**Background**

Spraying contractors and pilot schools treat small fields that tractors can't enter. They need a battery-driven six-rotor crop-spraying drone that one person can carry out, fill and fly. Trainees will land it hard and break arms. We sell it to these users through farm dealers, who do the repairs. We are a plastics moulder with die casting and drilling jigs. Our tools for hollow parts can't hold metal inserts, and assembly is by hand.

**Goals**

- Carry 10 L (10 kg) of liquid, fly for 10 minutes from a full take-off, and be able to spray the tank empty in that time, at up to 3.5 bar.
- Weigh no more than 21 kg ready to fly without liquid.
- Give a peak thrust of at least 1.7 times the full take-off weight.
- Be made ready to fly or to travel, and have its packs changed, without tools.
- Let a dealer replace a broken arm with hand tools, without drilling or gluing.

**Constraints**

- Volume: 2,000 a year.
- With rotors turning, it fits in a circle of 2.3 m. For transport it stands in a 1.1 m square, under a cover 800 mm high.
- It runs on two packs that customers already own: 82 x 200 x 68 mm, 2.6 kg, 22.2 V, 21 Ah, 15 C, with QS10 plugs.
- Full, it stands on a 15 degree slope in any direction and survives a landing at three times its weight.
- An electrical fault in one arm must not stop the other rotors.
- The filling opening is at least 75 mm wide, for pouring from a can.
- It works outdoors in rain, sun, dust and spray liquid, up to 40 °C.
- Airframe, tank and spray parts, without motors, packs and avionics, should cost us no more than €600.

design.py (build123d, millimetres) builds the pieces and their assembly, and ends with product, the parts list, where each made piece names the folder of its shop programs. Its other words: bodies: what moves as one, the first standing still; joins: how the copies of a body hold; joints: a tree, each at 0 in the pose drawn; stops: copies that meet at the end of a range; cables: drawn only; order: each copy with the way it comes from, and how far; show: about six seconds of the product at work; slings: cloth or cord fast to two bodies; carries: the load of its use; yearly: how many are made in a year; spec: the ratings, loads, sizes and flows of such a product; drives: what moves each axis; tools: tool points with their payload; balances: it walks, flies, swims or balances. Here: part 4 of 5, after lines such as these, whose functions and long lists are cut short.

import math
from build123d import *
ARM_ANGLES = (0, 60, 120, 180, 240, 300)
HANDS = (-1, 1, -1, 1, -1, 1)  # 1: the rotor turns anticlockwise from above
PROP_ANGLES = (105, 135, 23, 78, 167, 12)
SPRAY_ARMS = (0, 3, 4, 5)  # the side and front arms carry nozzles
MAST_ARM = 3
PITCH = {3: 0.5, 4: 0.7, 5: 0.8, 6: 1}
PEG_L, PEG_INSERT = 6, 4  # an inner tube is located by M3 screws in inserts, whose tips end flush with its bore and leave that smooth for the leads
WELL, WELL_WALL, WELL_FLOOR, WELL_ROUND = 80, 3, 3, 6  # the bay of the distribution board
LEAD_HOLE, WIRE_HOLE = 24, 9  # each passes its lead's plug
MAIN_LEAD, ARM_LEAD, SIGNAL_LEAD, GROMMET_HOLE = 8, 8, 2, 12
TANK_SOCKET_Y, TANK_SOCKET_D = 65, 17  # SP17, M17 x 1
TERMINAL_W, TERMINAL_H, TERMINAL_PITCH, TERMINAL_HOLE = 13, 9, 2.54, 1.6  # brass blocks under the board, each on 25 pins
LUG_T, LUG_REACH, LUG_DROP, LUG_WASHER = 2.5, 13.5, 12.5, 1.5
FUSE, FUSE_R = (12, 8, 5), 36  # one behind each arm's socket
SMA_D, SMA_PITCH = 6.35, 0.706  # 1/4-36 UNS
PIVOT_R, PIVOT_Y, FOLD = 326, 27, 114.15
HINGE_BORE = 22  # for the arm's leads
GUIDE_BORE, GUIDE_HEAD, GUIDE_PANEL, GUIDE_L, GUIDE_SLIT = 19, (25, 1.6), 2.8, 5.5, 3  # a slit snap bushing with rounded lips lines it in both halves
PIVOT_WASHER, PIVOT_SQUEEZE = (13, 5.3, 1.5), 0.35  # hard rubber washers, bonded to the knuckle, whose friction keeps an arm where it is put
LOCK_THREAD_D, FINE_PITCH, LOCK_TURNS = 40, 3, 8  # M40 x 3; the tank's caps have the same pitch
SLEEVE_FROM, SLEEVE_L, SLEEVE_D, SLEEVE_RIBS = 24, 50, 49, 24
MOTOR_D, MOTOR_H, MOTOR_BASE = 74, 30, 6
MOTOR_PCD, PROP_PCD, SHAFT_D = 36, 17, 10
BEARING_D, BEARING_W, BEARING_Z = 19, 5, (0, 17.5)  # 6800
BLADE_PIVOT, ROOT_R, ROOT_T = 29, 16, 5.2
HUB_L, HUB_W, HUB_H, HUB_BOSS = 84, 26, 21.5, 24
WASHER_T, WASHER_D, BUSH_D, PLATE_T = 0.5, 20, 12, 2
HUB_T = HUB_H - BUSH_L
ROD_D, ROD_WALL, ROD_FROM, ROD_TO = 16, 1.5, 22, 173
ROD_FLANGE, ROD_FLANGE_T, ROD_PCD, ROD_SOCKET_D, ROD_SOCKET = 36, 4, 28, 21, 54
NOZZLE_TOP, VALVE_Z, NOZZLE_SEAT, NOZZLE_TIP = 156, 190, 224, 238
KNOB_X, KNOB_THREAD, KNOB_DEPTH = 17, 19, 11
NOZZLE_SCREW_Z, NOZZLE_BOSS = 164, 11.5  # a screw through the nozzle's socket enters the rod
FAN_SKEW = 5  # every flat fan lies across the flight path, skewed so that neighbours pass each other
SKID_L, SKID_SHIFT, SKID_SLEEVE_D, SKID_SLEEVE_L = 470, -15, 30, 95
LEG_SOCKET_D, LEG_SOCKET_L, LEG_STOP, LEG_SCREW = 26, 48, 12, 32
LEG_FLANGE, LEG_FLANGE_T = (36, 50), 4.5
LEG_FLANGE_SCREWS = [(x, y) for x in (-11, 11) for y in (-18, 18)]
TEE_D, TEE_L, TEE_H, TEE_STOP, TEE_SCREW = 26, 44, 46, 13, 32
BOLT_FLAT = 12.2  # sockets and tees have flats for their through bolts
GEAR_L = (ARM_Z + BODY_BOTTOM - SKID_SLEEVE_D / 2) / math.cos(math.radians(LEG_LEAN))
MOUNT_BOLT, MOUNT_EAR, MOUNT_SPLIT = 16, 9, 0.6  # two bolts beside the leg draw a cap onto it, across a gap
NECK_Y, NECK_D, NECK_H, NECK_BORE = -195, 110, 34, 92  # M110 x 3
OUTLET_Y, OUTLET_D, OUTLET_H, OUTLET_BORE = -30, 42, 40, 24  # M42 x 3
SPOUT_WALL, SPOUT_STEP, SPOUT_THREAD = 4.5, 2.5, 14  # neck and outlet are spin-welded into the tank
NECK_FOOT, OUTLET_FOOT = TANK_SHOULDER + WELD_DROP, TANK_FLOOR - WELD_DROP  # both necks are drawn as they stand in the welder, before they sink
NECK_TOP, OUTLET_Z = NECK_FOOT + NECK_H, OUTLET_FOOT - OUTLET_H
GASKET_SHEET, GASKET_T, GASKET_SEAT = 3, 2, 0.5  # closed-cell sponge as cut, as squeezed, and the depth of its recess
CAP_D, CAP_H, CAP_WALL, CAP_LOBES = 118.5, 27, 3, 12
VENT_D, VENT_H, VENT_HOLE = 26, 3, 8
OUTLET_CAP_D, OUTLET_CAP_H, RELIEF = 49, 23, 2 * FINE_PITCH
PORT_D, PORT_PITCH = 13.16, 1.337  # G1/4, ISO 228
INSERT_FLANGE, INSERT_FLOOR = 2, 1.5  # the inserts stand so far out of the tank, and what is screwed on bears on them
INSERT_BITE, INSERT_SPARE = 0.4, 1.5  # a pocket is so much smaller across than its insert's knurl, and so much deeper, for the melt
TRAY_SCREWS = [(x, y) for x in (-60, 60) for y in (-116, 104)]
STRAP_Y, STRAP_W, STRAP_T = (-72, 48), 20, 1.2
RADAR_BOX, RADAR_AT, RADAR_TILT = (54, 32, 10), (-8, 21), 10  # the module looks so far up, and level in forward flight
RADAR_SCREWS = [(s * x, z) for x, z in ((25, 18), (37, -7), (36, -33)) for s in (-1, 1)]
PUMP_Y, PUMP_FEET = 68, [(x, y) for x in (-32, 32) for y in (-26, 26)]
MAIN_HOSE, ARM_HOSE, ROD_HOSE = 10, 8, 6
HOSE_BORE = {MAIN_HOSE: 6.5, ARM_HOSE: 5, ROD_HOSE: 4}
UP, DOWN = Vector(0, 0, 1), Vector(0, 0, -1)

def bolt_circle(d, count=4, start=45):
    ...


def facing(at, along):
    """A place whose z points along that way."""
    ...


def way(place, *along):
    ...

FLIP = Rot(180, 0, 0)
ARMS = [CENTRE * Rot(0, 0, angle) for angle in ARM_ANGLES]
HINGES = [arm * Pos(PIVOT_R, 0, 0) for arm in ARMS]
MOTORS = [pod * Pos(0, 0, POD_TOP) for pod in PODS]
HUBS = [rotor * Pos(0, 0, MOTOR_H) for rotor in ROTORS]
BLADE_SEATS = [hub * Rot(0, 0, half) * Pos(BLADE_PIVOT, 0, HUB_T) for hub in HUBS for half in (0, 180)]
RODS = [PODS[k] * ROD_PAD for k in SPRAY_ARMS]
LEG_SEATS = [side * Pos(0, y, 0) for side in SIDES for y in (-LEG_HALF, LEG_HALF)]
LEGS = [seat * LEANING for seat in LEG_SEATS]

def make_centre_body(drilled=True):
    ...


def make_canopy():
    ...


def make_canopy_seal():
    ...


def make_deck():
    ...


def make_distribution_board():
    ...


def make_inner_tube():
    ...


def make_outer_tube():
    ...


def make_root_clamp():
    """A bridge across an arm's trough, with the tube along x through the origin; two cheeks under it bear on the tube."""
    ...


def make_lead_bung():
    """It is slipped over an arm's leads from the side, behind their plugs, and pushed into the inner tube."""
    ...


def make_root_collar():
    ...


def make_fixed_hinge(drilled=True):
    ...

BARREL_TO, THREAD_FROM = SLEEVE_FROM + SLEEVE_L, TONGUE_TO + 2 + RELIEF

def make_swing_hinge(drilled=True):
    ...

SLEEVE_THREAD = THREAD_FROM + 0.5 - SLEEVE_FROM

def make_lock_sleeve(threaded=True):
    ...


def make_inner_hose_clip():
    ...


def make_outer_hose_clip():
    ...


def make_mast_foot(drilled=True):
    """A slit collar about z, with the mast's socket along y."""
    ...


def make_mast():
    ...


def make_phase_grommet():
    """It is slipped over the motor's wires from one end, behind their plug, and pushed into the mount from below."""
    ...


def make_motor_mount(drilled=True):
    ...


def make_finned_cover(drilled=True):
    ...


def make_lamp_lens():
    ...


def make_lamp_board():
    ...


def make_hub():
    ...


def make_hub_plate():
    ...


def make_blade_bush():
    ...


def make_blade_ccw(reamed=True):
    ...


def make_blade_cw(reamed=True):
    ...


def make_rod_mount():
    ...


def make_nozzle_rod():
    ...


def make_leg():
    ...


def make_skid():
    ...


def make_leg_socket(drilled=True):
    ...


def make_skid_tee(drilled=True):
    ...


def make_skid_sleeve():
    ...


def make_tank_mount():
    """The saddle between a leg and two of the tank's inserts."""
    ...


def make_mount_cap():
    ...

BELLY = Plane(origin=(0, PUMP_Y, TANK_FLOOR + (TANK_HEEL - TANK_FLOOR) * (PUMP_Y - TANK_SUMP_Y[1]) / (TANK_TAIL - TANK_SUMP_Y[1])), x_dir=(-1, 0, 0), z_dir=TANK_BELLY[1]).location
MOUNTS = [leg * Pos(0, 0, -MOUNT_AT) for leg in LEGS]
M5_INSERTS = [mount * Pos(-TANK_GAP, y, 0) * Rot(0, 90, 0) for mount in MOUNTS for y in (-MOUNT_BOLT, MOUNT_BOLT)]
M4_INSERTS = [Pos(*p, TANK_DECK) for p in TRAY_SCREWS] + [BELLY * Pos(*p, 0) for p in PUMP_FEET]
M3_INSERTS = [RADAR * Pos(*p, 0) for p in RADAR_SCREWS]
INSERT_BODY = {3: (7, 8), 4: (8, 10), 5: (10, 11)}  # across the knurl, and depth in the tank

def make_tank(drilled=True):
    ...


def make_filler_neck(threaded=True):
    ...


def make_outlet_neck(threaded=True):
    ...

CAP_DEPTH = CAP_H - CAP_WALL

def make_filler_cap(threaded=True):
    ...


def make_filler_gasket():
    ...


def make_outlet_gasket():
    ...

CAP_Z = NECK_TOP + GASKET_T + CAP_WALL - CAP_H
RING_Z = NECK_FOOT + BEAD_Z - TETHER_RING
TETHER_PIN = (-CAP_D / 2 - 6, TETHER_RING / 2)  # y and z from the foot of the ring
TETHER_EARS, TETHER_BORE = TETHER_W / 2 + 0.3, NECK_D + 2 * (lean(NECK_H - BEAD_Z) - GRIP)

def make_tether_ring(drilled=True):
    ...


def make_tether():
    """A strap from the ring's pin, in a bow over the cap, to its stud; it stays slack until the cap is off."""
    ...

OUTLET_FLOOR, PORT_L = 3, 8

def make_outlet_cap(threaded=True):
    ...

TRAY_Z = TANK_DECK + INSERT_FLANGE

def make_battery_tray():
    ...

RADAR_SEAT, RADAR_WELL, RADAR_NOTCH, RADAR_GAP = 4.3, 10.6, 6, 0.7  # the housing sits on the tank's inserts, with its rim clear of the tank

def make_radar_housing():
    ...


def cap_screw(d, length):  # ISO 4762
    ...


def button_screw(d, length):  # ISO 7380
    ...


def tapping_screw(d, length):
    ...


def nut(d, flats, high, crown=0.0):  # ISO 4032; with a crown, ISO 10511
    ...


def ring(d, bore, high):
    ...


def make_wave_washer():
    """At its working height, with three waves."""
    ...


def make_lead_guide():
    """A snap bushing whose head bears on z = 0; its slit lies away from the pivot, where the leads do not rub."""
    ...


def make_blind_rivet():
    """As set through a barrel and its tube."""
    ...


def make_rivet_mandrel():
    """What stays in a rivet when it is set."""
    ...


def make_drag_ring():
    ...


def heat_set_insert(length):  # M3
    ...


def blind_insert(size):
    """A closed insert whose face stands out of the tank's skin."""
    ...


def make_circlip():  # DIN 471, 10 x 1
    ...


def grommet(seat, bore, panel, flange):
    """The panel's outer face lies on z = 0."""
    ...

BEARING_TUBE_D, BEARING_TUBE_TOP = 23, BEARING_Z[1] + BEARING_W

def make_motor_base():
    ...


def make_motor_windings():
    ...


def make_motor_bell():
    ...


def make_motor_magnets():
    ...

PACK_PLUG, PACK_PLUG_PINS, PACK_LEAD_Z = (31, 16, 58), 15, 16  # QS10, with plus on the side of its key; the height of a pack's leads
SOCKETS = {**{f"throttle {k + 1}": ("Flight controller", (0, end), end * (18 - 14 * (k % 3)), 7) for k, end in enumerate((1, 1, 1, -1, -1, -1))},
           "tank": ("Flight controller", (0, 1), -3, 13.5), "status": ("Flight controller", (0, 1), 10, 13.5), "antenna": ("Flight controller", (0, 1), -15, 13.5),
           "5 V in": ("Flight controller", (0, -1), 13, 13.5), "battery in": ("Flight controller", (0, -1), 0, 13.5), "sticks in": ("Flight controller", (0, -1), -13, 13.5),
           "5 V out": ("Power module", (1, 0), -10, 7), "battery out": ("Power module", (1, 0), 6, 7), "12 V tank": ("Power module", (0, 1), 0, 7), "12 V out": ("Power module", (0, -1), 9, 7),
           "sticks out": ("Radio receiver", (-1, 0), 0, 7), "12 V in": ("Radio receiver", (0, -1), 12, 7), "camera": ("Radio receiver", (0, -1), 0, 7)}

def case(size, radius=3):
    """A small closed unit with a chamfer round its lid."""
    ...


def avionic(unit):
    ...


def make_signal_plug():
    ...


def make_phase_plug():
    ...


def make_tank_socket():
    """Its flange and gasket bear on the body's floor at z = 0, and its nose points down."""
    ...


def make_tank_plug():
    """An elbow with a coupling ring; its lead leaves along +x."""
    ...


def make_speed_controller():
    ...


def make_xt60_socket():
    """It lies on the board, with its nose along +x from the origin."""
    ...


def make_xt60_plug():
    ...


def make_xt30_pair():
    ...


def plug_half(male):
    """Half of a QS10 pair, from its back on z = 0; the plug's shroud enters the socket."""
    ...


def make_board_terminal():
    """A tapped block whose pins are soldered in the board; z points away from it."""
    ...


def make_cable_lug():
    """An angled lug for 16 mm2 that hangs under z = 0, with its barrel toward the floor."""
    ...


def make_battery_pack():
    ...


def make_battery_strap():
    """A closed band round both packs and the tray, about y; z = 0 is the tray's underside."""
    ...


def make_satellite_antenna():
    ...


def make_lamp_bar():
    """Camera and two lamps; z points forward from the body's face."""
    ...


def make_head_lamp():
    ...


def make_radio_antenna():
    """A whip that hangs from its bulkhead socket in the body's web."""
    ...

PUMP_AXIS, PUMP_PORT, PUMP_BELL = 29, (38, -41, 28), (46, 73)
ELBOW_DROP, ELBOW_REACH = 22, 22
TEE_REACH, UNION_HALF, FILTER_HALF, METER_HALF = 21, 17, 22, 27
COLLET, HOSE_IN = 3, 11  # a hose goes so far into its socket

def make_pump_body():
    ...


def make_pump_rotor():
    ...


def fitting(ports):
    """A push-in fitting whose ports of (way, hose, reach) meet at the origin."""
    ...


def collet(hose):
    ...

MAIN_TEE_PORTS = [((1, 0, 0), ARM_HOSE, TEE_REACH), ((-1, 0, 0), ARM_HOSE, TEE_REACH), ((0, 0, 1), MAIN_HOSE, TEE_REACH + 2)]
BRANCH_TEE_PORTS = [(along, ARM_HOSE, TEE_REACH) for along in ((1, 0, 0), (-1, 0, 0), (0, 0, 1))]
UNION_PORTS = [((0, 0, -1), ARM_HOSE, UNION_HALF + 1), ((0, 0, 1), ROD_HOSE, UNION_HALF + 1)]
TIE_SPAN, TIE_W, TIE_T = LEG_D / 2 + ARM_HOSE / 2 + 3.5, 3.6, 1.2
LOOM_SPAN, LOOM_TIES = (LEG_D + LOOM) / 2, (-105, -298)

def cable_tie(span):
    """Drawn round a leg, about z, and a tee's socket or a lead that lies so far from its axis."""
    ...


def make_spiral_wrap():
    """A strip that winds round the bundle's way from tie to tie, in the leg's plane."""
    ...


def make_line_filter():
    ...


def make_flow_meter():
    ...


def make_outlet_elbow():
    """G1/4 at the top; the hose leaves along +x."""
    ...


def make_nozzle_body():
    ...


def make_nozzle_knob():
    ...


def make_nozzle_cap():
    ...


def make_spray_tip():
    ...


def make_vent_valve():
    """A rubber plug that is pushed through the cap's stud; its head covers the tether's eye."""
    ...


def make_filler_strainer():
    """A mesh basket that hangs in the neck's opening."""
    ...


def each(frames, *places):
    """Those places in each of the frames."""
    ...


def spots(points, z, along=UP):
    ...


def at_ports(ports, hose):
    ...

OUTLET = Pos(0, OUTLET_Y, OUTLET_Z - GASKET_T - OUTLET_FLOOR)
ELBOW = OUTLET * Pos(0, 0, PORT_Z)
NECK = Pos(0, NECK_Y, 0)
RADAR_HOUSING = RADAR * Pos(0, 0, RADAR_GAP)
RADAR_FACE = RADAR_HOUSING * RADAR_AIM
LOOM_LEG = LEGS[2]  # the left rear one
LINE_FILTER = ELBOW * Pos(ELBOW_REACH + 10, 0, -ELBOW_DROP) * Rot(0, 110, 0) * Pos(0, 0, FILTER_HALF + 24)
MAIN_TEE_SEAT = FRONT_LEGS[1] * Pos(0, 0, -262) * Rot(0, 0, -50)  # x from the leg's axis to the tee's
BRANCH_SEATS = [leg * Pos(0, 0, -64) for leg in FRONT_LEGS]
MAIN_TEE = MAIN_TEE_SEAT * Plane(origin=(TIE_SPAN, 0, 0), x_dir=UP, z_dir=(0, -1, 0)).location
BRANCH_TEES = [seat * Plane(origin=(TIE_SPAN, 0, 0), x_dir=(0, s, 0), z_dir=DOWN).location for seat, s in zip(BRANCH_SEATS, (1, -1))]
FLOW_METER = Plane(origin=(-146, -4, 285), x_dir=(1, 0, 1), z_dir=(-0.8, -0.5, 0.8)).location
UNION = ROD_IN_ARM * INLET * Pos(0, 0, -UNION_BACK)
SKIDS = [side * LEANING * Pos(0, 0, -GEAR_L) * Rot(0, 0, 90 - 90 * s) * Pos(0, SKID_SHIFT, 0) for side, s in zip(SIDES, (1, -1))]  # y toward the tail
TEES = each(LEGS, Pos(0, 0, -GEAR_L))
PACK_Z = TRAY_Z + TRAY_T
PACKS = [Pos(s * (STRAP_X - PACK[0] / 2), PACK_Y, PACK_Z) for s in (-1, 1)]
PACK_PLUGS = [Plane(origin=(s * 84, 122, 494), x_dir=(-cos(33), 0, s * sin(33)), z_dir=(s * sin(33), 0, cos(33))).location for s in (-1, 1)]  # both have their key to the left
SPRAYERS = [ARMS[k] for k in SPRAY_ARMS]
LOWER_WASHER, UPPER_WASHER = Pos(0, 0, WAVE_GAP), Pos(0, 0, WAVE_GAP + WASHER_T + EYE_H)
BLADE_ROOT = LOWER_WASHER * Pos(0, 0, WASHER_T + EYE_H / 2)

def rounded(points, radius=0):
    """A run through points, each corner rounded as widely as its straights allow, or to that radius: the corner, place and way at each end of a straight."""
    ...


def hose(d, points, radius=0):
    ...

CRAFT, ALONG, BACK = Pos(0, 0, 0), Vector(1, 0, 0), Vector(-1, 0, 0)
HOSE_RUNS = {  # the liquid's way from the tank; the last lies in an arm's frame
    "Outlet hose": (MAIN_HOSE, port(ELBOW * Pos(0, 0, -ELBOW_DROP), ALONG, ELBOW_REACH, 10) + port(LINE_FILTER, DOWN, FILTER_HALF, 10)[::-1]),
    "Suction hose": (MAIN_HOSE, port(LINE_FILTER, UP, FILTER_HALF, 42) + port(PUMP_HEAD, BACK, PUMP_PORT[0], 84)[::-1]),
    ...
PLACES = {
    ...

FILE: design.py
    "Hub screw, thread lock": each(HUBS, *spots(bolt_circle(PROP_PCD), HUB_H + PLATE_T)),
    "Blade bush": BLADE_SEATS,
    "Blade washer": each(BLADE_SEATS, LOWER_WASHER, UPPER_WASHER),
    "Blade wave washer": BLADE_SEATS,
    "Blade screw, thread lock": each(BLADE_SEATS, Pos(0, 0, HUB_H + PLATE_T - HUB_T)),
    "Propeller blade CW": each([seat for k, seat in enumerate(BLADE_SEATS) if HANDS[k // 2] < 0], BLADE_ROOT),
    "Propeller blade CCW": each([seat for k, seat in enumerate(BLADE_SEATS) if HANDS[k // 2] > 0], BLADE_ROOT),
    "Rod mount": RODS,
    "Rod screw, thread lock": each(RODS, *spots(bolt_circle(ROD_PCD), ROD_FLANGE_T)),
    "Nozzle rod": each(RODS, Pos(0, 0, ROD_FROM)),
    "Nozzle body": RODS,
    "Nozzle collet": each(RODS, facing((0, 0, ROD_TO), DOWN)),
    "Nozzle screw, thread lock": each(RODS, facing((-NOZZLE_BOSS, 0, NOZZLE_SCREW_Z), (-1, 0, 0))),
    "Nozzle knob": each(RODS, facing((-KNOB_X, 0, VALVE_Z), (-1, 0, 0))),
    "Nozzle cap": RODS,
    "Spray tip": [rod * Rot(0, 0, ARM_ANGLES[k] - 90 - FAN_SKEW) for rod, k in zip(RODS, SPRAY_ARMS)],
    "Hose union": each(SPRAYERS, UNION),
    "Union inlet collet": each(each(SPRAYERS, UNION), *at_ports(UNION_PORTS, ARM_HOSE)),
    "Union outlet collet": each(each(SPRAYERS, UNION), *at_ports(UNION_PORTS, ROD_HOSE)),
    "Leg socket": LEGS,
    "Leg socket screw": each(LEG_SEATS, *spots(LEG_FLANGE_SCREWS, -LEG_FLANGE_T, DOWN)),
    "Leg": each(LEGS, Pos(0, 0, TEE_STOP - GEAR_L)),
    "Leg bolt": each(LEGS, facing((0, BOLT_FLAT, -LEG_SCREW), (0, 1, 0))),
    "Leg nut": each(LEGS, facing((0, -BOLT_FLAT, -LEG_SCREW), (0, -1, 0))),
    "Skid tee": TEES,
    "Tee bolt": each(TEES, *(facing((BOLT_FLAT, 0, z), (1, 0, 0)) for z in (0, TEE_SCREW))),
    "Tee nut": each(TEES, *(facing((-BOLT_FLAT, 0, z), (-1, 0, 0)) for z in (0, TEE_SCREW))),
    "Skid": each(SKIDS, Pos(0, -SKID_L / 2, 0) * Rot(-90, 0, 0)),
    "Skid sleeve": each(SKIDS, *(facing((0, s * (SKID_L / 2 - SKID_SLEEVE_L + 6), 0), (0, s, 0)) for s in (-1, 1))),
    "Tank mount": each(MOUNTS, Rot(0, 0, 180)),
    "Mount cap": MOUNTS,
    "Tank washer": each(MOUNTS, *(facing((MOUNT_EAR, y, 0), (1, 0, 0)) for y in (-MOUNT_BOLT, MOUNT_BOLT))),
    "Tank bolt, thread lock": each(MOUNTS, *(facing((MOUNT_EAR + 1, y, 0), (1, 0, 0)) for y in (-MOUNT_BOLT, MOUNT_BOLT))),
    "Tank": [Pos(0, 0, 0)],
    "Tank insert M5": M5_INSERTS,
    "Tank insert M4": M4_INSERTS,
    "Tank insert M3": M3_INSERTS,
    "Filler neck": [NECK * Pos(0, 0, NECK_FOOT)],
    "Outlet neck": [Pos(0, OUTLET_Y, OUTLET_FOOT) * FLIP],
    "Filler strainer": [NECK * Pos(0, 0, NECK_TOP)],
    "Filler gasket": [NECK * Pos(0, 0, NECK_TOP + GASKET_T - GASKET_SHEET)],
    "Filler cap": [NECK * Pos(0, 0, CAP_Z)],
    "Vent valve": [NECK * Pos(0, 0, CAP_Z + CAP_H + VENT_H)],
    "Tether ring": [NECK * Pos(0, 0, RING_Z)],
    "Tether": [NECK * Pos(0, 0, RING_Z)],
    "Tether screw": [NECK * facing((-TETHER_EARS - 3, TETHER_PIN[0], RING_Z + TETHER_PIN[1]), (-1, 0, 0))],
    "Tether nut": [NECK * facing((TETHER_EARS + 3, TETHER_PIN[0], RING_Z + TETHER_PIN[1]), (1, 0, 0))],
    "Outlet gasket": [OUTLET * Pos(0, 0, OUTLET_FLOOR)],
    "Outlet cap": [OUTLET],
    "Outlet elbow": [ELBOW],
    "Elbow collet": [ELBOW * facing((ELBOW_REACH - COLLET, 0, -ELBOW_DROP), (1, 0, 0))],
    "Line filter": [LINE_FILTER],
    "Filter collet": each([LINE_FILTER], *(facing((0, 0, s * (FILTER_HALF - COLLET)), (0, 0, s)) for s in (-1, 1))),
    "Pump body": [BELLY],
    "Pump rotor": [BELLY * facing((0, 0, PUMP_AXIS), (0, 1, 0))],
    "Pump screw, thread lock": each([BELLY], *spots(PUMP_FEET, INSERT_FLANGE + 2.5)),
    "Flow meter": [FLOW_METER],
    "Meter collet": each([FLOW_METER], *(facing((0, 0, s * (METER_HALF - COLLET)), (0, 0, s)) for s in (-1, 1))),
    "Main tee": [MAIN_TEE],
    "Main tee inlet collet": each([MAIN_TEE], *at_ports(MAIN_TEE_PORTS, MAIN_HOSE)),
    "Main tee outlet collet": each([MAIN_TEE], *at_ports(MAIN_TEE_PORTS, ARM_HOSE)),
    "Branch tee": BRANCH_TEES,
    "Branch tee collet": each(BRANCH_TEES, *at_ports(BRANCH_TEE_PORTS, ARM_HOSE)),
    "Cable tie": each([*BRANCH_SEATS, MAIN_TEE_SEAT], Pos(0, 0, -13)),
    "Lead tie": each([LOOM_LEG], *(Pos(0, 0, z) * Rot(0, 0, 90) for z in LOOM_TIES)),
    "Spiral wrap": [LOOM_LEG * Pos(0, LOOM_SPAN, 0)],
    **{name: [CRAFT] for name in HOSE_RUNS},
    "Rod hose": SPRAYERS,
    "Radar housing": [RADAR_HOUSING],
    "Radar module": [RADAR_FACE * FLIP],
    "Radar screw": each([RADAR_HOUSING], *spots(RADAR_SCREWS, RADAR_SEAT)),
    "Battery tray": [Pos(0, 0, TRAY_Z)],
    "Tray screw, thread lock": spots(TRAY_SCREWS, PACK_Z),
    "Battery pack": PACKS,
    "Battery strap": [Pos(0, y, TRAY_Z) for y in STRAP_Y],
    "Battery socket": PACK_PLUGS,
    "Battery plug": each(PACK_PLUGS, Pos(0, 0, PACK_PLUG[2]) * FLIP),
}


def placed(name, piece):
    return [place * piece for place in PLACES[name]]


if __name__ == "__main__":
    assembly = Compound(children=[
        *placed("Centre body", make_centre_body()),  # Centre body
        *placed("Canopy", make_canopy()),  # Canopy
        *placed("Canopy seal", make_canopy_seal()),  # Canopy seal
        *placed("Canopy insert", heat_set_insert(6)),  # Canopy insert
        *placed("Canopy washer", ring(7, 3.2, 0.5)),  # Canopy washer
        *placed("Canopy screw", button_screw(3, 8)),  # Canopy screw
        *placed("Grommet", grommet(GROMMET_HOLE, MAIN_LEAD, WELL_FLOOR, 2.5)),  # Grommet
        *placed("Tank socket", make_tank_socket()),  # Tank socket
        *placed("Tank socket nut", nut(TANK_SOCKET_D, 22, 4)),  # Tank socket nut
        *placed("Tank plug", make_tank_plug()),  # Tank plug
        *placed("Lead grommet", grommet(WIRE_HOLE, 3.2, 3, 2)),  # Lead grommet
        *placed("Distribution board", make_distribution_board()),  # Distribution board
        *placed("Board screw", tapping_screw(2.9, 9.5)),  # Board screw
        *placed("Board terminal", make_board_terminal()),  # Board terminal
        *placed("Terminal screw", button_screw(6, 12)),  # Terminal screw
        *placed("Cable lug", make_cable_lug()),  # Cable lug
        *placed("Terminal washer", ring(14, 6.4, LUG_WASHER)),  # Terminal washer
        *placed("Arm socket", make_xt60_socket()),  # Arm socket
        *placed("Arm plug", make_xt60_plug()),  # Arm plug
        *placed("Arm fuse", case(FUSE, 2)),  # Arm fuse
        *placed("Auxiliary plug", make_xt30_pair()),  # Auxiliary plug
        *placed("Deck", make_deck()),  # Deck
        *placed("Deck screw", tapping_screw(2.9, 9.5)),  # Deck screw
        *placed("Flight controller", avionic("Flight controller")),  # Flight controller
        *placed("Power module", avionic("Power module")),  # Power module
        *placed("Radio receiver", avionic("Radio receiver")),  # Radio receiver
        *placed("Signal plug", make_signal_plug()),  # Signal plug
        *placed("Radio antenna", make_radio_antenna()),  # Radio antenna
        *placed("Antenna nut", nut(SMA_D, 8, 2.4)),  # Antenna nut
        *placed("Lamp bar", make_lamp_bar()),  # Lamp bar
        *placed("Head lamp", make_head_lamp()),  # Head lamp
        *placed("Lamp bar screw", tapping_screw(2.9, 13)),  # Lamp bar screw
        *placed("Status lamp", case((26, 30, 8))),  # Status lamp
        *placed("Mast foot", make_mast_foot()),  # Mast foot
        *placed("Mast foot screw", cap_screw(3, 16)),  # Mast foot screw
        *placed("Mast foot nut", nut(3, 5.5, 2.4, 1.6)),  # Mast foot nut
        *placed("Mast", make_mast()),  # Mast
        *placed("Satellite antenna", make_satellite_antenna()),  # Satellite antenna
        *placed("Inner tube", make_inner_tube()),  # Inner tube
        *placed("Lead bung", make_lead_bung()),  # Lead bung
        *placed("Root insert", heat_set_insert(PEG_INSERT)),  # Root insert
        *placed("Root screw, thread lock", button_screw(3, PEG_L)),  # Root screw, thread lock
        *placed("Root clamp", make_root_clamp()),  # Root clamp
        *placed("Root clamp screw", tapping_screw(4.2, 25)),  # Root clamp screw
        *placed("Root collar", make_root_collar()),  # Root collar
        *placed("Inner hose clip", make_inner_hose_clip()),  # Inner hose clip
        *placed("Fixed hinge", make_fixed_hinge()),  # Fixed hinge
        *placed("Hinge insert", heat_set_insert(PEG_INSERT)),  # Hinge insert
        *placed("Hinge screw, thread lock", button_screw(3, PEG_L)),  # Hinge screw, thread lock
        *placed("Inner lead guide", make_lead_guide()),  # Inner lead guide
        *placed("Outer lead guide", make_lead_guide()),  # Outer lead guide
        *placed("Pivot screw", cap_screw(5, 50)),  # Pivot screw
        *placed("Pivot washer", ring(*PIVOT_WASHER)),  # Pivot washer
        *placed("Pivot nut", nut(5, 8, 4.7, 1.5)),  # Pivot nut
        *placed("Swing hinge", make_swing_hinge()),  # Swing hinge
        *placed("Lock sleeve", make_lock_sleeve()),  # Lock sleeve
        *placed("Sleeve O-ring", make_drag_ring()),  # Sleeve O-ring
        *placed("Outer tube", make_outer_tube()),  # Outer tube
        *placed("Tube rivet", make_blind_rivet()),  # Tube rivet
        *placed("Rivet mandrel", make_rivet_mandrel()),  # Rivet mandrel
        *placed("Outer hose clip", make_outer_hose_clip()),  # Outer hose clip
        *placed("Motor mount", make_motor_mount()),  # Motor mount
        *placed("Finned cover", make_finned_cover()),  # Finned cover
        *placed("Clamp screw, thread lock", cap_screw(3, 14)),  # Clamp screw, thread lock
        *placed("Cover screw, thread lock", button_screw(3, 20)),  # Cover screw, thread lock
        *placed("Speed controller", make_speed_controller()),  # Speed controller
        *placed("Phase plug", make_phase_plug()),  # Phase plug
        *placed("Phase grommet", make_phase_grommet()),  # Phase grommet
        *placed("Lamp lens", make_lamp_lens()),  # Lamp lens
        *placed("Lamp board", make_lamp_board()),  # Lamp board
        *placed("Motor screw, thread lock", cap_screw(4, 8)),  # Motor screw, thread lock
        *placed("Motor base", make_motor_base()),  # Motor base
        *placed("Motor windings", make_motor_windings()),  # Motor windings
        *placed("Motor bearing outer ring", ring(BEARING_D, 13.2, BEARING_W)),  # Motor bearing outer ring
        *placed("Motor bearing inner ring", ring(12.9, SHAFT_D, BEARING_W)),  # Motor bearing inner ring
        *placed("Motor bell", make_motor_bell()),  # Motor bell
        *placed("Motor magnets", make_motor_magnets()),  # Motor magnets
        *placed("Motor circlip", make_circlip()),  # Motor circlip
        *placed("Propeller hub", make_hub()),  # Propeller hub
        *placed("Hub plate", make_hub_plate()),  # Hub plate
        *placed("Hub screw, thread lock", button_screw(3, 30)),  # Hub screw, thread lock
        *placed("Blade bush", make_blade_bush()),  # Blade bush
        *placed("Blade washer", ring(WASHER_D, BUSH_D + 0.2, WASHER_T)),  # Blade washer
        *placed("Blade wave washer", make_wave_washer()),  # Blade wave washer
        *placed("Blade screw, thread lock", button_screw(5, 22)),  # Blade screw, thread lock
        *placed("Propeller blade CW", make_blade_cw()),  # Propeller blade CW
        *placed("Propeller blade CCW", make_blade_ccw()),  # Propeller blade CCW
        *placed("Rod mount", make_rod_mount()),  # Rod mount
        *placed("Rod screw, thread lock", cap_screw(3, 10)),  # Rod screw, thread lock
        *placed("Nozzle rod", make_nozzle_rod()),  # Nozzle rod
        *placed("Nozzle body", make_nozzle_body()),  # Nozzle body
        *placed("Nozzle collet", collet(ROD_HOSE)),  # Nozzle collet
        *placed("Nozzle screw, thread lock", button_screw(3, 5)),  # Nozzle screw, thread lock
        *placed("Nozzle knob", make_nozzle_knob()),  # Nozzle knob
        *placed("Nozzle cap", make_nozzle_cap()),  # Nozzle cap
        *placed("Spray tip", make_spray_tip()),  # Spray tip
        *placed("Hose union", fitting(UNION_PORTS)),  # Hose union
        *placed("Union inlet collet", collet(ARM_HOSE)),  # Union inlet collet
        *placed("Union outlet collet", collet(ROD_HOSE)),  # Union outlet collet
        *placed("Leg socket", make_leg_socket()),  # Leg socket
        *placed("Leg socket screw", tapping_screw(4.2, 16)),  # Leg socket screw
        *placed("Leg", make_leg()),  # Leg
        *placed("Leg bolt", button_screw(4, 30)),  # Leg bolt
        *placed("Leg nut", nut(4, 7, 3.2, 1.8)),  # Leg nut
        *placed("Skid tee", make_skid_tee()),  # Skid tee
        *placed("Tee bolt", button_screw(4, 30)),  # Tee bolt
        *placed("Tee nut", nut(4, 7, 3.2, 1.8)),  # Tee nut
        *placed("Skid", make_skid()),  # Skid
        *placed("Skid sleeve", make_skid_sleeve()),  # Skid sleeve
        *placed("Tank mount", make_tank_mount()),  # Tank mount
        *placed("Mount cap", make_mount_cap()),  # Mount cap
        *placed("Tank washer", ring(10, 5.3, 1)),  # Tank washer
        *placed("Tank bolt, thread lock", cap_screw(5, 35)),  # Tank bolt, thread lock
        *placed("Tank", make_tank()),  # Tank
        *placed("Tank insert M5", blind_insert(5)),  # Tank insert M5
        *placed("Tank insert M4", blind_insert(4)),  # Tank insert M4
        *placed("Tank insert M3", blind_insert(3)),  # Tank insert M3
        *placed("Filler neck", make_filler_neck()),  # Filler neck
        *placed("Outlet neck", make_outlet_neck()),  # Outlet neck
        *placed("Filler strainer", make_filler_strainer()),  # Filler strainer
        *placed("Filler gasket", make_filler_gasket()),  # Filler gasket
        *placed("Filler cap", make_filler_cap()),  # Filler cap
        *placed("Vent valve", make_vent_valve()),  # Vent valve
        *placed("Tether ring", make_tether_ring()),  # Tether ring
        *placed("Tether", make_tether()),  # Tether
        *placed("Tether screw", cap_screw(3, 25)),  # Tether screw
        *placed("Tether nut", nut(3, 5.5, 2.4, 1.6)),  # Tether nut
        *placed("Outlet gasket", make_outlet_gasket()),  # Outlet gasket
        *placed("Outlet cap", make_outlet_cap()),  # Outlet cap
        *placed("Outlet elbow", make_outlet_elbow()),  # Outlet elbow
        *placed("Elbow collet", collet(MAIN_HOSE)),  # Elbow collet
        *placed("Line filter", make_line_filter()),  # Line filter
        *placed("Filter collet", collet(MAIN_HOSE)),  # Filter collet
        *placed("Pump body", make_pump_body()),  # Pump body
        *placed("Pump rotor", make_pump_rotor()),  # Pump rotor
        *placed("Pump screw, thread lock", cap_screw(4, 12)),  # Pump screw, thread lock
        *placed("Flow meter", make_flow_meter()),  # Flow meter
        *placed("Meter collet", collet(MAIN_HOSE)),  # Meter collet
        *placed("Main tee", fitting(MAIN_TEE_PORTS)),  # Main tee
        *placed("Main tee inlet collet", collet(MAIN_HOSE)),  # Main tee inlet collet
        *placed("Main tee outlet collet", collet(ARM_HOSE)),  # Main tee outlet collet
        *placed("Branch tee", fitting(BRANCH_TEE_PORTS)),  # Branch tee
        *placed("Branch tee collet", collet(ARM_HOSE)),  # Branch tee collet
        *placed("Cable tie", cable_tie(TIE_SPAN)),  # Cable tie
        *placed("Lead tie", cable_tie(LOOM_SPAN)),  # Lead tie
        *placed("Spiral wrap", make_spiral_wrap()),  # Spiral wrap
        *placed("Outlet hose", hose(*HOSE_RUNS["Outlet hose"])),  # Outlet hose
        *placed("Suction hose", hose(*HOSE_RUNS["Suction hose"])),  # Suction hose
        *placed("Pressure hose", hose(*HOSE_RUNS["Pressure hose"])),  # Pressure hose
        *placed("Meter hose", hose(*HOSE_RUNS["Meter hose"])),  # Meter hose
        *placed("Left feed hose", hose(*HOSE_RUNS["Left feed hose"])),  # Left feed hose
        *placed("Right feed hose", hose(*HOSE_RUNS["Right feed hose"])),  # Right feed hose
        *placed("Rod hose", hose(*HOSE_RUNS["Rod hose"])),  # Rod hose
        *placed("Radar housing", make_radar_housing()),  # Radar housing
        *placed("Radar module", case(RADAR_BOX)),  # Radar module
        *placed("Radar screw", cap_screw(3, 10)),  # Radar screw
        *placed("Battery tray", make_battery_tray()),  # Battery tray
        *placed("Tray screw, thread lock", button_screw(4, 10)),  # Tray screw, thread lock
        *placed("Battery pack", make_battery_pack()),  # Battery pack
        *placed("Battery strap", make_battery_strap()),  # Battery strap
        *placed("Battery socket", plug_half(male=False)),  # Battery socket
        *placed("Battery plug", plug_half(male=True)),  # Battery plug
    ])


# ---------------------------------------------------------------- The product
def made(folder, material, finish, **more):
    return dict(folder=folder, material=material, finish=finish, **more)


def bought(name, material, finish, grams, **more):
    return dict(bought=name, material=material, finish=finish, grams=grams, **more)


def thread(male, d, pitch, start, end):
    return {"male": male, "d": d, "pitch": pitch, "from": list(start), "to": list(end)}


def tank_insert(size, grams):
    d, depth = INSERT_BODY[size]
    return bought(f"closed-end knurled and grooved heat-set insert M{size} for polyethylene, {d} x {depth + INSERT_FLANGE}, for a {d - INSERT_BITE:g} hole", "brass", "nickel", grams,
                  threads=[thread(False, size, PITCH[size], (0, 0, INSERT_FLANGE), (0, 0, INSERT_FLOOR - depth))])


def cut_hose(d, points, radius=0):
    marks = [place for _, place, _ in rounded(points, radius)]
    length = 10 * math.ceil(1.03 * sum((b - a).length for a, b in zip(marks, marks[1:])) / 10)
    return bought(f"polyurethane hose {d} x {HOSE_BORE[d]}, 10 bar, {length} long", "TPU", CLEAR, round(1.2e-3 * math.pi / 4 * (d * d - HOSE_BORE[d] ** 2) * length, 1), tube=d)


CLEAR = "#d5d8e2 plastic"
CAP_THREAD = ROD_D + 2, 1.5, (0, 0, NOZZLE_SEAT - 15), (0, 0, NOZZLE_SEAT)  # M18 x 1.5
MOTOR_UNIT = "brushless outrunner motor 6218, 150 KV, 44.4 V, 2300 W peak, sensorless, shaft 10"
PUMP_UNIT = "diaphragm pump with brushless motor and controller, 40 to 60 V 60 W, 5 L/min, 3.5 bar, IP67, push-in ports for 10 mm hose"
BAR_UNIT = "camera with two LED head lamps, 12 V 6 W"
NOZZLE_UNIT = "spray nozzle with anti-drip valve, strainer and 110-01 flat fan tip, push-in port for 6 mm hose, 10 bar"
UNION_UNIT = "push-in reducing union, 8 to 6 mm tube, 10 bar"
ELBOW_UNIT = "push-in elbow G1/4, 10 mm tube, long, swivelling, with O-ring, 10 bar"
FILTER_UNIT = "push-in line filter, 10 mm tube, 80 mesh"
METER_UNIT = "turbine flow meter with Hall sensor, 0.3 to 6 L/min, 5 V, push-in ports for 10 mm hose, 8 bar"
MAIN_TEE_UNIT = "push-in reducing tee, 8, 10 and 8 mm tube, 10 bar"
BRANCH_TEE_UNIT = "push-in tee, 8 mm tube, 10 bar"
RIVET_UNIT = "blind rivet 3.2 x 8, dome, aluminium, grip 3.5 to 5"
LEAD_GUIDE = bought(f"slit nylon snap bushing for a {HINGE_BORE} mm hole, bore {GUIDE_BORE}, rounded lips, 1.4 wall", "pa66", "black plastic", 0.9, flexible=True)

PLUG_UNIT = "QS10-S anti-spark plug and socket, 180 A, 400 A peak"

PIECES = {
    "Centre body": made("centre_body", "PA6-GF30", "black plastic"),
    "Canopy": made("canopy", "ASA", "white plastic"),
    "Canopy seal": bought("self-adhesive sponge strip 3 x 3", "foam", "black rubber", 3),
    "Canopy insert": {"bought": "INSERT M3x6", "finish": "brass"},
    "Canopy washer": {"bought": "NYLON M3", "finish": "white plastic"},
    "Canopy screw": {"bought": "ISO7380 M3x8", "finish": "stainless steel"},
    "Grommet": bought("sealing rubber grommet for a 12 mm hole, 12 x 8, 3 mm panel", "rubber", "black rubber", 1, flexible=True),
    "Tank socket": bought("SP17 panel socket with gasket, 10 poles, 5 A, IP68", "PA66 and brass", "black plastic", 9,
                          threads=[thread(True, TANK_SOCKET_D, 1, (0, 0, z0), (0, 0, z1)) for z0, z1 in ((1, 12), (-11, -3))]),
    "Tank socket nut": bought("SP17 panel nut M17 x 1", "PA66", "black plastic", 1, threads=[thread(False, TANK_SOCKET_D, 1, (0, 0, 0), (0, 0, 4))]),
    "Tank plug": bought("SP17 angled plug with coupling ring, keyed, 10 poles, 5 A, IP68", "PA66 and brass", "black plastic", 16, threads=[thread(False, TANK_SOCKET_D, 1, (0, 0, -11), (0, 0, -3))]),
    "Lead grommet": bought("slit rubber grommet for a 9 mm hole, 9 x 3, 3 mm panel", "rubber", "black rubber", 0.7, flexible=True),
    "Distribution board": made("distribution_board", "FR4", "black plastic"),  # the finish of both boards is their solder mask
    "Board screw": {"bought": "TAPPING 2.9x9.5", "finish": "stainless steel"},
    "Board terminal": bought("solder-in power terminal M6, 25 pins, 250 A", "brass", "tin", 12, threads=[thread(False, 6, PITCH[6], (0, 0, 0.5), (0, 0, TERMINAL_H))]),
    "Terminal screw": {"bought": "ISO7380 M6x12", "finish": "stainless steel"},
    "Cable lug": bought("crimp cable lug M6, 90 degrees, for 16 mm2 silicone lead, 190 A", "copper", "tin", 11),
    "Terminal washer": bought("conical spring washer DIN 6796 M6, 6.4 x 14 x 1.5", "stainless spring steel", "stainless steel", 1.4),
    "Arm socket": bought("XT60PW-F board socket, 60 A", "PA6 and brass", "yellow plastic", 4),
    "Arm plug": bought("XT60 plug, 60 A, on the arm lead", "PA6 and brass", "yellow plastic", 4),
    "Arm fuse": bought("surface-mounted fuse 60 A, 75 V DC", "ceramic and brass", "white plastic", 1.5),
    "Auxiliary plug": bought("XT30U board socket with plug, 30 A", "PA6 and brass", "yellow plastic", 2),
    "Deck": made("deck", "phenolic laminate", "black plastic"),
    "Deck screw": {"bought": "TAPPING 2.9x9.5", "finish": "stainless steel"},
    "Flight controller": bought("flight controller for crop sprayers with gyroscopes, accelerometers and barometer, 5 V 5 W", "aluminium", "black anodised", 87),
    "Power module": bought("power module with battery monitor on CAN, 11 to 60 V in, fused, 5 V and 12 V 3 A out", "aluminium", "black anodised", 41),
    "Radio receiver": bought("2.4 GHz control, telemetry and video receiver for two transmitters, 12 V 2 W", "ABS", "black plastic", 28),
    "Signal plug": bought("JST GH latching plug, keyed, 1 A a pole", "PBT and brass", "white plastic", 0.2),
    "Radio antenna": bought("2.4 GHz whip antenna with sealed SMA bulkhead socket", "TPE and brass", "black plastic", 10, threads=[thread(True, SMA_D, SMA_PITCH, (0, 0, 1), (0, 0, 8))]),
    "Antenna nut": bought("SMA panel nut 1/4-36 with serrated face", "brass", "brass", 0.5, threads=[thread(False, SMA_D, SMA_PITCH, (0, 0, 0), (0, 0, 2.4))]),
    "Lamp bar": bought(BAR_UNIT, "ABS", "black plastic", 62),
    "Head lamp": bought(BAR_UNIT, "PC", "white plastic", 2),
    "Lamp bar screw": {"bought": "TAPPING 2.9x13", "finish": "stainless steel"},
    "Status lamp": bought("status lamp, RGB LED 5 V 1 W", "PC", "clear", 12),
    "Mast foot": made("mast_foot", "PA6-GF30", "black plastic"),
    "Mast foot screw": {"bought": "ISO4762 M3x16", "finish": "stainless steel"},
    "Mast foot nut": {"bought": "ISO10511 M3", "finish": "stainless steel"},
    "Mast": made("mast", "aluminium 6061-T6", "black anodised"),
    "Satellite antenna": bought("GNSS receiver with antenna and compass, 5 V 0.5 W", "ASA", "white plastic", 45),
    "Inner tube": made("inner_tube", "aluminium 6061-T6", "black anodised"),
    "Lead bung": made("lead_bung", "rubber EPDM", "black rubber"),
    "Root insert": {"bought": "INSERT M3x4", "finish": "brass"},
    "Root screw, thread lock": {"bought": "ISO7380 M3x6", "finish": "stainless steel"},
    "Root clamp": made("root_clamp", "aluminium A380", "black paint"),
    "Root clamp screw": {"bought": "TAPPING 4.2x25", "finish": "stainless steel"},
    "Root collar": made("root_collar", "rubber EPDM", "black rubber"),
    "Inner hose clip": made("inner_hose_clip", "rubber EPDM", "black rubber"),
    "Fixed hinge": made("fixed_hinge", "PA6-GF30", "black plastic"),
    "Hinge insert": {"bought": "INSERT M3x4", "finish": "brass"},
    "Hinge screw, thread lock": {"bought": "ISO7380 M3x6", "finish": "stainless steel"},
    "Inner lead guide": LEAD_GUIDE,
    "Outer lead guide": LEAD_GUIDE,
    "Pivot screw": {"bought": "ISO4762 M5x50", "finish": "stainless steel"},
    "Pivot washer": bought("friction washer 5.3 x 13 x 1.5, NBR 90 Shore A", "rubber NBR", "black rubber", 0.2),
    "Pivot nut": {"bought": "ISO7040 M5", "finish": "stainless steel"},
    "Swing hinge": made("swing_hinge", "aluminium A380", "black paint", threads=[thread(True, LOCK_THREAD_D, FINE_PITCH, (THREAD_FROM, 0, 0), (BARREL_TO - 1, 0, 0))]),
    "Lock sleeve": made("lock_sleeve", "PA6-GF30", "black plastic", threads=[thread(False, LOCK_THREAD_D, FINE_PITCH, (0, 0, SLEEVE_THREAD), (0, 0, SLEEVE_L))]),
    "Sleeve O-ring": {"bought": "ORING 35x3.5", "material": "rubber EPDM", "finish": "black rubber"},
    "Outer tube": made("outer_tube", "aluminium 6061-T6", "black anodised"),
    "Tube rivet": bought(RIVET_UNIT, "aluminium AlMg3.5", "aluminium", 0.19, set=True),
    "Rivet mandrel": bought(RIVET_UNIT, "mild steel", "zinc steel", 0.22),
    "Outer hose clip": made("outer_hose_clip", "rubber EPDM", "black rubber"),
    "Motor mount": made("motor_mount", "aluminium A380", "black paint"),
    "Finned cover": made("finned_cover", "aluminium A380", "black paint"),
    "Clamp screw, thread lock": {"bought": "ISO4762 M3x14", "finish": "stainless steel"},
    "Cover screw, thread lock": {"bought": "ISO7380 M3x20", "finish": "stainless steel"},
    "Speed controller": bought("potted FOC speed controller, 12S to 14S, 80 A peak, with current telemetry and 5 V lamp output", "aluminium and resin", "black plastic", 78),
    "Phase plug": bought("MR60 three-pole plug and socket, keyed, 30 A, 60 A peak", "PA6 and brass", "yellow plastic", 7),
    "Phase grommet": made("phase_grommet", "rubber EPDM", "black rubber"),
    "Lamp lens": made("lamp_lens", "PC", "#22e05a plastic"),
    "Lamp board": made("lamp_board", "FR4", "white plastic"),
    "Motor screw, thread lock": {"bought": "ISO4762 M4x8", "finish": "stainless steel"},
    "Motor base": bought(MOTOR_UNIT, "aluminium", "black anodised", 50, threads=[thread(False, 4, PITCH[4], (*p, 0), (*p, MOTOR_BASE)) for p in bolt_circle(MOTOR_PCD)]),
    "Motor windings": bought(MOTOR_UNIT, "copper on silicon steel", "copper", 205),
    "Motor bearing outer ring": {"bought": "BEARING 6800", "finish": "stainless steel"},
    "Motor bearing inner ring": {"bought": "BEARING 6800", "finish": "stainless steel"},
    "Motor bell": bought(MOTOR_UNIT, "aluminium and steel", "black anodised", 70, threads=[thread(False, 3, PITCH[3], (*p, MOTOR_H), (*p, BEARING_TUBE_TOP + 0.5)) for p in bolt_circle(PROP_PCD)]),
    "Motor magnets": bought(MOTOR_UNIT, "neodymium on steel", "nickel", 90),
    "Motor circlip": bought("shaft circlip DIN 471 10 x 1, groove 9.6 x 1.1", "stainless spring steel", "stainless steel", 0.43),
    "Propeller hub": made("hub", "aluminium 6061-T6", "black anodised"),
    "Hub plate": made("hub_plate", "aluminium 6061-T6", "black anodised"),
    "Hub screw, thread lock": {"bought": "ISO7380 M3x30", "finish": "stainless steel"},
    "Blade bush": made("blade_bush", "stainless steel 303", "stainless steel"),
    "Blade washer": bought("ptfe washer 12.2 x 20 x 0.5", "ptfe", "white plastic", 0.2),
    "Blade wave washer": bought("wave spring washer 12 x 18 x 0.2, for 12 mm shaft, 25 N", "stainless spring steel", "stainless steel", 0.22, flexible=True),
    "Blade screw, thread lock": {"bought": "ISO7380 M5x22", "finish": "stainless steel"},
    "Propeller blade CW": made("blade_cw", "PA6-GF30", "#2e2e30 plastic"),
    "Propeller blade CCW": made("blade_ccw", "PA6-GF30", "#2e2e30 plastic"),
    "Rod mount": made("rod_mount", "PA6-GF30", "black plastic"),
    "Rod screw, thread lock": {"bought": "ISO4762 M3x10", "finish": "stainless steel"},
    "Nozzle rod": made("nozzle_rod", "aluminium 6061-T6", "black anodised"),
    "Nozzle body": bought(NOZZLE_UNIT, "acetal", "black plastic", 22, threads=[thread(True, *CAP_THREAD), thread(True, KNOB_THREAD, 1.5, (-KNOB_X, 0, VALVE_Z), (-KNOB_X - KNOB_DEPTH, 0, VALVE_Z)),
                                                                               thread(False, 3, PITCH[3], (-NOZZLE_BOSS, 0, NOZZLE_SCREW_Z), (-ROD_D / 2, 0, NOZZLE_SCREW_Z))]),
    "Nozzle collet": bought(NOZZLE_UNIT, "pom", "blue plastic", 0.3),
    "Nozzle screw, thread lock": {"bought": "ISO7380 M3x5", "finish": "stainless steel"},
    "Nozzle knob": bought(NOZZLE_UNIT, "acetal", "black plastic", 9, threads=[thread(False, KNOB_THREAD, 1.5, (0, 0, 0), (0, 0, KNOB_DEPTH))]),
    "Nozzle cap": bought(NOZZLE_UNIT, "acetal", "#14b06a plastic", 7, threads=[thread(False, *CAP_THREAD)]),
    "Spray tip": bought(NOZZLE_UNIT, "stainless steel", "stainless steel", 6),
    "Hose union": bought(UNION_UNIT, "pbt", "black plastic", 5),
    "Union inlet collet": bought(UNION_UNIT, "pom", "blue plastic", 0.4),
    "Union outlet collet": bought(UNION_UNIT, "pom", "blue plastic", 0.3),
    "Leg socket": made("leg_socket", "PA6-GF30", "black plastic"),
    "Leg socket screw": {"bought": "TAPPING 4.2x16", "finish": "stainless steel"},
    "Leg": made("leg", "aluminium 6061-T6", "black anodised"),
    "Leg bolt": {"bought": "ISO7380 M4x30", "finish": "stainless steel"},
    "Leg nut": {"bought": "ISO10511 M4", "finish": "stainless steel"},
    "Skid tee": made("skid_tee", "PA6-GF30", "black plastic"),
    "Tee bolt": {"bought": "ISO7380 M4x30", "finish": "stainless steel"},
    "Tee nut": {"bought": "ISO10511 M4", "finish": "stainless steel"},
    "Skid": made("skid", "aluminium 6061-T6", "black anodised"),
    "Skid sleeve": made("skid_sleeve", "foam", "black rubber"),
    "Tank mount": made("tank_mount", "PA6-GF30", "black plastic"),
    "Mount cap": made("mount_cap", "PA6-GF30", "black plastic"),
    "Tank washer": {"bought": "ISO7089 M5", "finish": "stainless steel"},
    "Tank bolt, thread lock": {"bought": "ISO4762 M5x35", "finish": "stainless steel"},
    "Tank": made("tank", "HDPE", "white plastic"),
    "Filler neck": made("filler_neck", "HDPE", "white plastic", threads=[thread(True, NECK_D, FINE_PITCH, (0, 0, NECK_H - SPOUT_THREAD), (0, 0, NECK_H - 1))]),
    "Outlet neck": made("outlet_neck", "HDPE", "white plastic", threads=[thread(True, OUTLET_D, FINE_PITCH, (0, 0, OUTLET_H - SPOUT_THREAD), (0, 0, OUTLET_H - 1))]),
    "Tank insert M5": tank_insert(5, 6.8),
    "Tank insert M4": tank_insert(4, 4),
    "Tank insert M3": tank_insert(3, 2.8),
    "Filler strainer": bought("tank strainer basket for a 92 mm opening, 40 mesh", "PP", "white plastic", 22),
    "Filler gasket": made("filler_gasket", "foam", "black rubber"),
    "Filler cap": made("filler_cap", "PP", "black plastic", threads=[thread(False, NECK_D, FINE_PITCH, (0, 0, CAP_DEPTH - SPOUT_THREAD - 1), (0, 0, CAP_DEPTH - RELIEF))]),
    "Vent valve": bought("push-in tank vent valve for an 8 mm hole", "TPE", "black plastic", 2),
    "Tether ring": made("tether_ring", "PP", "black plastic"),
    "Tether": made("tether", "TPE", "black plastic"),
    "Tether screw": {"bought": "ISO4762 M3x25", "finish": "stainless steel"},
    "Tether nut": {"bought": "ISO10511 M3", "finish": "stainless steel"},
    "Outlet gasket": made("outlet_gasket", "foam", "black rubber"),
    "Outlet cap": made("outlet_cap", "PP", "black plastic", threads=[thread(False, OUTLET_D, FINE_PITCH, (0, 0, OUTLET_FLOOR + RELIEF), (0, 0, OUTLET_FLOOR + SPOUT_THREAD + 1))]),
    "Outlet elbow": bought(ELBOW_UNIT, "pbt and brass", "black plastic", 20, threads=[thread(True, PORT_D, PORT_PITCH, (0, 0, 0), (0, 0, 7))]),
    "Elbow collet": bought(ELBOW_UNIT, "pom", "blue plastic", 0.6),
    "Line filter": bought(FILTER_UNIT, "PP", "black plastic", 14),
    "Filter collet": bought(FILTER_UNIT, "pom", "blue plastic", 0.6),
    "Pump body": bought(PUMP_UNIT, "PA6 and aluminium", "black plastic", 318),
    "Pump rotor": bought(PUMP_UNIT, "aluminium and steel", "black anodised", 70),
    "Pump screw, thread lock": {"bought": "ISO4762 M4x12", "finish": "stainless steel"},
    "Flow meter": bought(METER_UNIT, "acetal", "black plastic", 31),
    "Meter collet": bought(METER_UNIT, "pom", "blue plastic", 0.6),
    "Main tee": bought(MAIN_TEE_UNIT, "pbt", "black plastic", 13),
    "Main tee inlet collet": bought(MAIN_TEE_UNIT, "pom", "blue plastic", 0.6),
    "Main tee outlet collet": bought(MAIN_TEE_UNIT, "pom", "blue plastic", 0.4),
    "Branch tee": bought(BRANCH_TEE_UNIT, "pbt", "black plastic", 11),
    "Branch tee collet": bought(BRANCH_TEE_UNIT, "pom", "blue plastic", 0.4),
    "Cable tie": bought("cable tie 3.6 x 140, nylon, 180 N, UV-stabilised", "pa66", "black plastic", 0.7, flexible=True),
    "Lead tie": bought("cable tie 3.6 x 140, nylon, 180 N, UV-stabilised", "pa66", "black plastic", 0.7, flexible=True),
    "Spiral wrap": bought("spiral cable wrap 6, polyethylene, UV-stabilised", "LDPE", "black plastic", 1.1, flexible=True),
    **{name: cut_hose(*run) for name, run in HOSE_RUNS.items()},
    "Radar housing": made("radar_housing", "ASA", "#f6e2ec plastic"),
    "Radar module": bought("24 GHz obstacle radar module, CAN, 12 V 2 W", "PC", "black plastic", 45),
    "Radar screw": {"bought": "ISO4762 M3x10", "finish": "stainless steel"},
    "Battery tray": made("battery_tray", "aluminium 5052-H32", "black anodised"),
    "Tray screw, thread lock": {"bought": "ISO7380 M4x10", "finish": "stainless steel"},
    "Battery pack": bought("lithium battery pack 6S, 22.2 V 21 Ah, 15 C, with balance lead, protection and thermistor", "lithium pouch cells", "black plastic", 2600),
    "Battery strap": bought("hook-and-loop battery strap 20 x 600", "webbing", "black fabric", 14, flexible=True),
    "Battery socket": bought(PLUG_UNIT, "PA66 and copper", "orange plastic", 31),
    "Battery plug": bought(PLUG_UNIT, "PA66 and copper", "orange plastic", 31),
}


def copies(name, *numbers):
    """Copies of a piece by their index from 0, or all of them."""
    return [f"{name}-{k + 1}" for k in numbers or range(len(PLACES[name]))]


def share(name, k, owners=6):
    """The copies of a piece that belong to the k-th of so many owners."""
    count = len(PLACES[name]) // owners
    return copies(name, *range(k * count, (k + 1) * count))


def one(name, k=0):
    return f"{name}-{k + 1}"


def place_of(copy):
    name, _, number = copy.rpartition("-")
    return PLACES[name][int(number) - 1]


def blades_of(k):
    return share("Propeller blade CCW" if HANDS[k] > 0 else "Propeller blade CW", k // 2, 3)


# ---- Bodies
ARM_PIECES = ("Swing hinge", "Outer lead guide", "Pivot washer", "Sleeve O-ring", "Outer tube", "Tube rivet", "Rivet mandrel", "Phase plug", "Phase grommet", "Motor mount", "Finned cover", "Clamp screw, thread lock", "Cover screw, thread lock", "Speed controller", "Lamp lens", "Lamp board",
              "Motor screw, thread lock", "Motor base", "Motor windings", "Motor bearing outer ring")
SPRAY_PIECES = ("Outer hose clip", "Rod mount", "Rod screw, thread lock", "Nozzle rod", "Nozzle body", "Nozzle collet", "Nozzle screw, thread lock", "Nozzle knob", "Nozzle cap", "Spray tip", "Hose union", "Union inlet collet", "Union outlet collet", "Rod hose")
ROTOR_PIECES = ("Motor bell", "Motor magnets", "Motor bearing inner ring", "Motor circlip", "Propeller hub", "Hub plate", "Hub screw, thread lock", "Blade bush", "Blade washer", "Blade wave washer", "Blade screw, thread lock")
BODIES = {"frame": [one("Centre body")], "pump rotor": [one("Pump rotor")], "filler cap": [one("Filler cap"), one("Filler gasket"), one("Vent valve")]}
for k in range(6):
    BODIES[f"arm {k + 1}"] = [c for name in ARM_PIECES for c in share(name, k)] + [c for name in SPRAY_PIECES if k in SPRAY_ARMS for c in share(name, SPRAY_ARMS.index(k), 4)]
    BODIES[f"sleeve {k + 1}"] = share("Lock sleeve", k)
    BODIES[f"rotor {k + 1}"] = [c for name in ROTOR_PIECES for c in share(name, k)]
    BODIES.update({f"blade {k + 1}{side}": [copy] for side, copy in zip("ab", blades_of(k))})

# ---- Joints
BLADE_SWING = round(179.7 - math.degrees(math.asin((HUB_BOSS / 2 + ROOT_R) / BLADE_PIVOT)), 1)  # the root meets the hub's boss
BLADE_STOWED = 74
UNLOCKED = 360 * LOCK_TURNS


def across(k):
    """The turn that sets a hub square to its arm, with its first blade on the left."""
    return (ARM_ANGLES[k] + 90 - PROP_ANGLES[k]) * HANDS[k] % 360


def stowed(k):
    return {f"rotor {k + 1}": across(k), f"blade {k + 1}a": BLADE_STOWED, f"blade {k + 1}b": -BLADE_STOWED, f"lock {k + 1}": UNLOCKED}


def hinge(name, on, moves, place, axis=UP, **more):
    return {"name": name, "type": "hinge", "on": on, "moves": moves, "at": list(place.position), "axis": list(axis), **more}


JOINTS = [hinge("pump", "frame", "pump rotor", PLACES["Pump rotor"][0], way(BELLY, 0, 1, 0)),
          {**hinge("filler", "frame", "filler cap", PLACES["Filler cap"][0], range=[0, 360 * SPOUT_THREAD / FINE_PITCH], pitch=FINE_PITCH, comes_out=True), "type": "screw"}]
STOPS = []
for k in range(6):
    n, ahead, beyond = k + 1, (k + 1) % 6, (k + 2) % 6
    room = {**stowed(k), **stowed(ahead), f"rotor {beyond + 1}": (across(beyond) + 90) % 360, f"fold {ahead + 1}": 85}
    JOINTS += [hinge(f"fold {n}", "frame", f"arm {n}", HINGES[k] * Pos(0, PIVOT_Y, 0), range=[0, FOLD], after=room, holds_by=[one("Pivot washer", 2 * k), one("Fixed hinge", k)]),  # in flight the lock sleeve holds it
               {**hinge(f"lock {n}", f"arm {n}", f"sleeve {n}", HINGES[k], way(ARMS[k], 1, 0, 0), range=[0, UNLOCKED], pitch=FINE_PITCH, comes_out=True,
                        holds_by=[one("Sleeve O-ring", k), one("Lock sleeve", k)]), "type": "screw"},
               hinge(f"rotor {n}", f"arm {n}", f"rotor {n}", MOTORS[k], UP * HANDS[k])]
    STOPS += [{"joint": f"fold {n}", "at": 0, "between": [one("Swing hinge", k), one("Fixed hinge", k)]},
              {"joint": f"fold {n}", "at": FOLD, "between": [one("Motor mount", k), one("Fixed hinge", ahead)]}]
    for j, (side, copy) in enumerate(zip("ab", blades_of(k))):
        JOINTS.append(hinge(f"blade {n}{side}", f"rotor {n}", f"blade {n}{side}", BLADE_SEATS[2 * k + j], range=[-BLADE_SWING, BLADE_SWING], holds_by=[one("Blade washer", 4 * k + 2 * j + 1), copy]))
        STOPS += [{"joint": f"blade {n}{side}", "at": s * BLADE_SWING, "between": [copy, one("Propeller hub", k)]} for s in (-1, 1)]


# ---- Joins
def joined(a, b, how):
    """Each copy of a with the copy of b that it belongs to."""
    return [[copy, one(b, k * len(PLACES[b]) // len(PLACES[a])), how] for k, copy in enumerate(copies(a))]


HOSE_ENDS = (("Outlet hose", one("Outlet elbow"), one("Line filter")), ("Suction hose", one("Line filter"), one("Pump body")), ("Pressure hose", one("Pump body"), one("Flow meter")),
             ("Meter hose", one("Flow meter"), one("Main tee")), ("Left feed hose", one("Main tee"), one("Branch tee", 1)), ("Right feed hose", one("Main tee"), one("Branch tee", 0)))
COLLETS = {"Elbow collet": "Outlet elbow", "Filter collet": "Line filter", "Main tee inlet collet": "Main tee", "Main tee outlet collet": "Main tee",
           "Branch tee collet": "Branch tee", "Union inlet collet": "Hose union", "Union outlet collet": "Hose union",
           "Meter collet": "Flow meter", "Nozzle collet": "Nozzle body"}
JOINS = [
    *joined("Canopy insert", "Centre body", "press"), *joined("Root insert", "Centre body", "press"), *joined("Hinge insert", "Fixed hinge", "press"),  # melted in with a hot tip
    *joined("Canopy seal", "Centre body", "glue"), *joined("Grommet", "Centre body", "snap"), *joined("Lead grommet", "Centre body", "snap"),
    *joined("Arm socket", "Distribution board", "solder"), *joined("Arm fuse", "Distribution board", "solder"), *joined("Auxiliary plug", "Distribution board", "solder"), *joined("Board terminal", "Distribution board", "solder"),
    *joined("Arm plug", "Arm socket", "press"),  # plugged in by hand and held by its sprung contacts
    *([plug, one(unit), "press"] for plug, (unit, *_) in zip(copies("Signal plug"), SOCKETS.values())),  # pushed in by hand until its latch clicks
    *(join for name in ("Flight controller", "Power module", "Radio receiver") for join in joined(name, "Deck", "glue")),  # on adhesive foam pads, which peel off
    *joined("Status lamp", "Centre body", "glue"), *joined("Phase plug", "Speed controller", "glue"),  # on adhesive tape
    *joined("Radar module", "Radar housing", "glue"), *joined("Pivot washer", "Swing hinge", "glue"),
    [one("Mast foot"), one("Inner tube", MAST_ARM), "clamp"], *joined("Mast", "Mast foot", "glue"), *joined("Satellite antenna", "Mast", "glue"),
    # tubes are bonded in their sockets with epoxy, which fills the play
    *joined("Inner tube", "Fixed hinge", "glue"), *joined("Outer tube", "Swing hinge", "glue"), *joined("Nozzle rod", "Rod mount", "glue"), *joined("Leg", "Leg socket", "glue"), *joined("Leg", "Skid tee", "glue"),
    *joined("Root clamp", "Inner tube", "clamp"), *joined("Inner lead guide", "Fixed hinge", "snap"), *joined("Outer lead guide", "Swing hinge", "snap"),
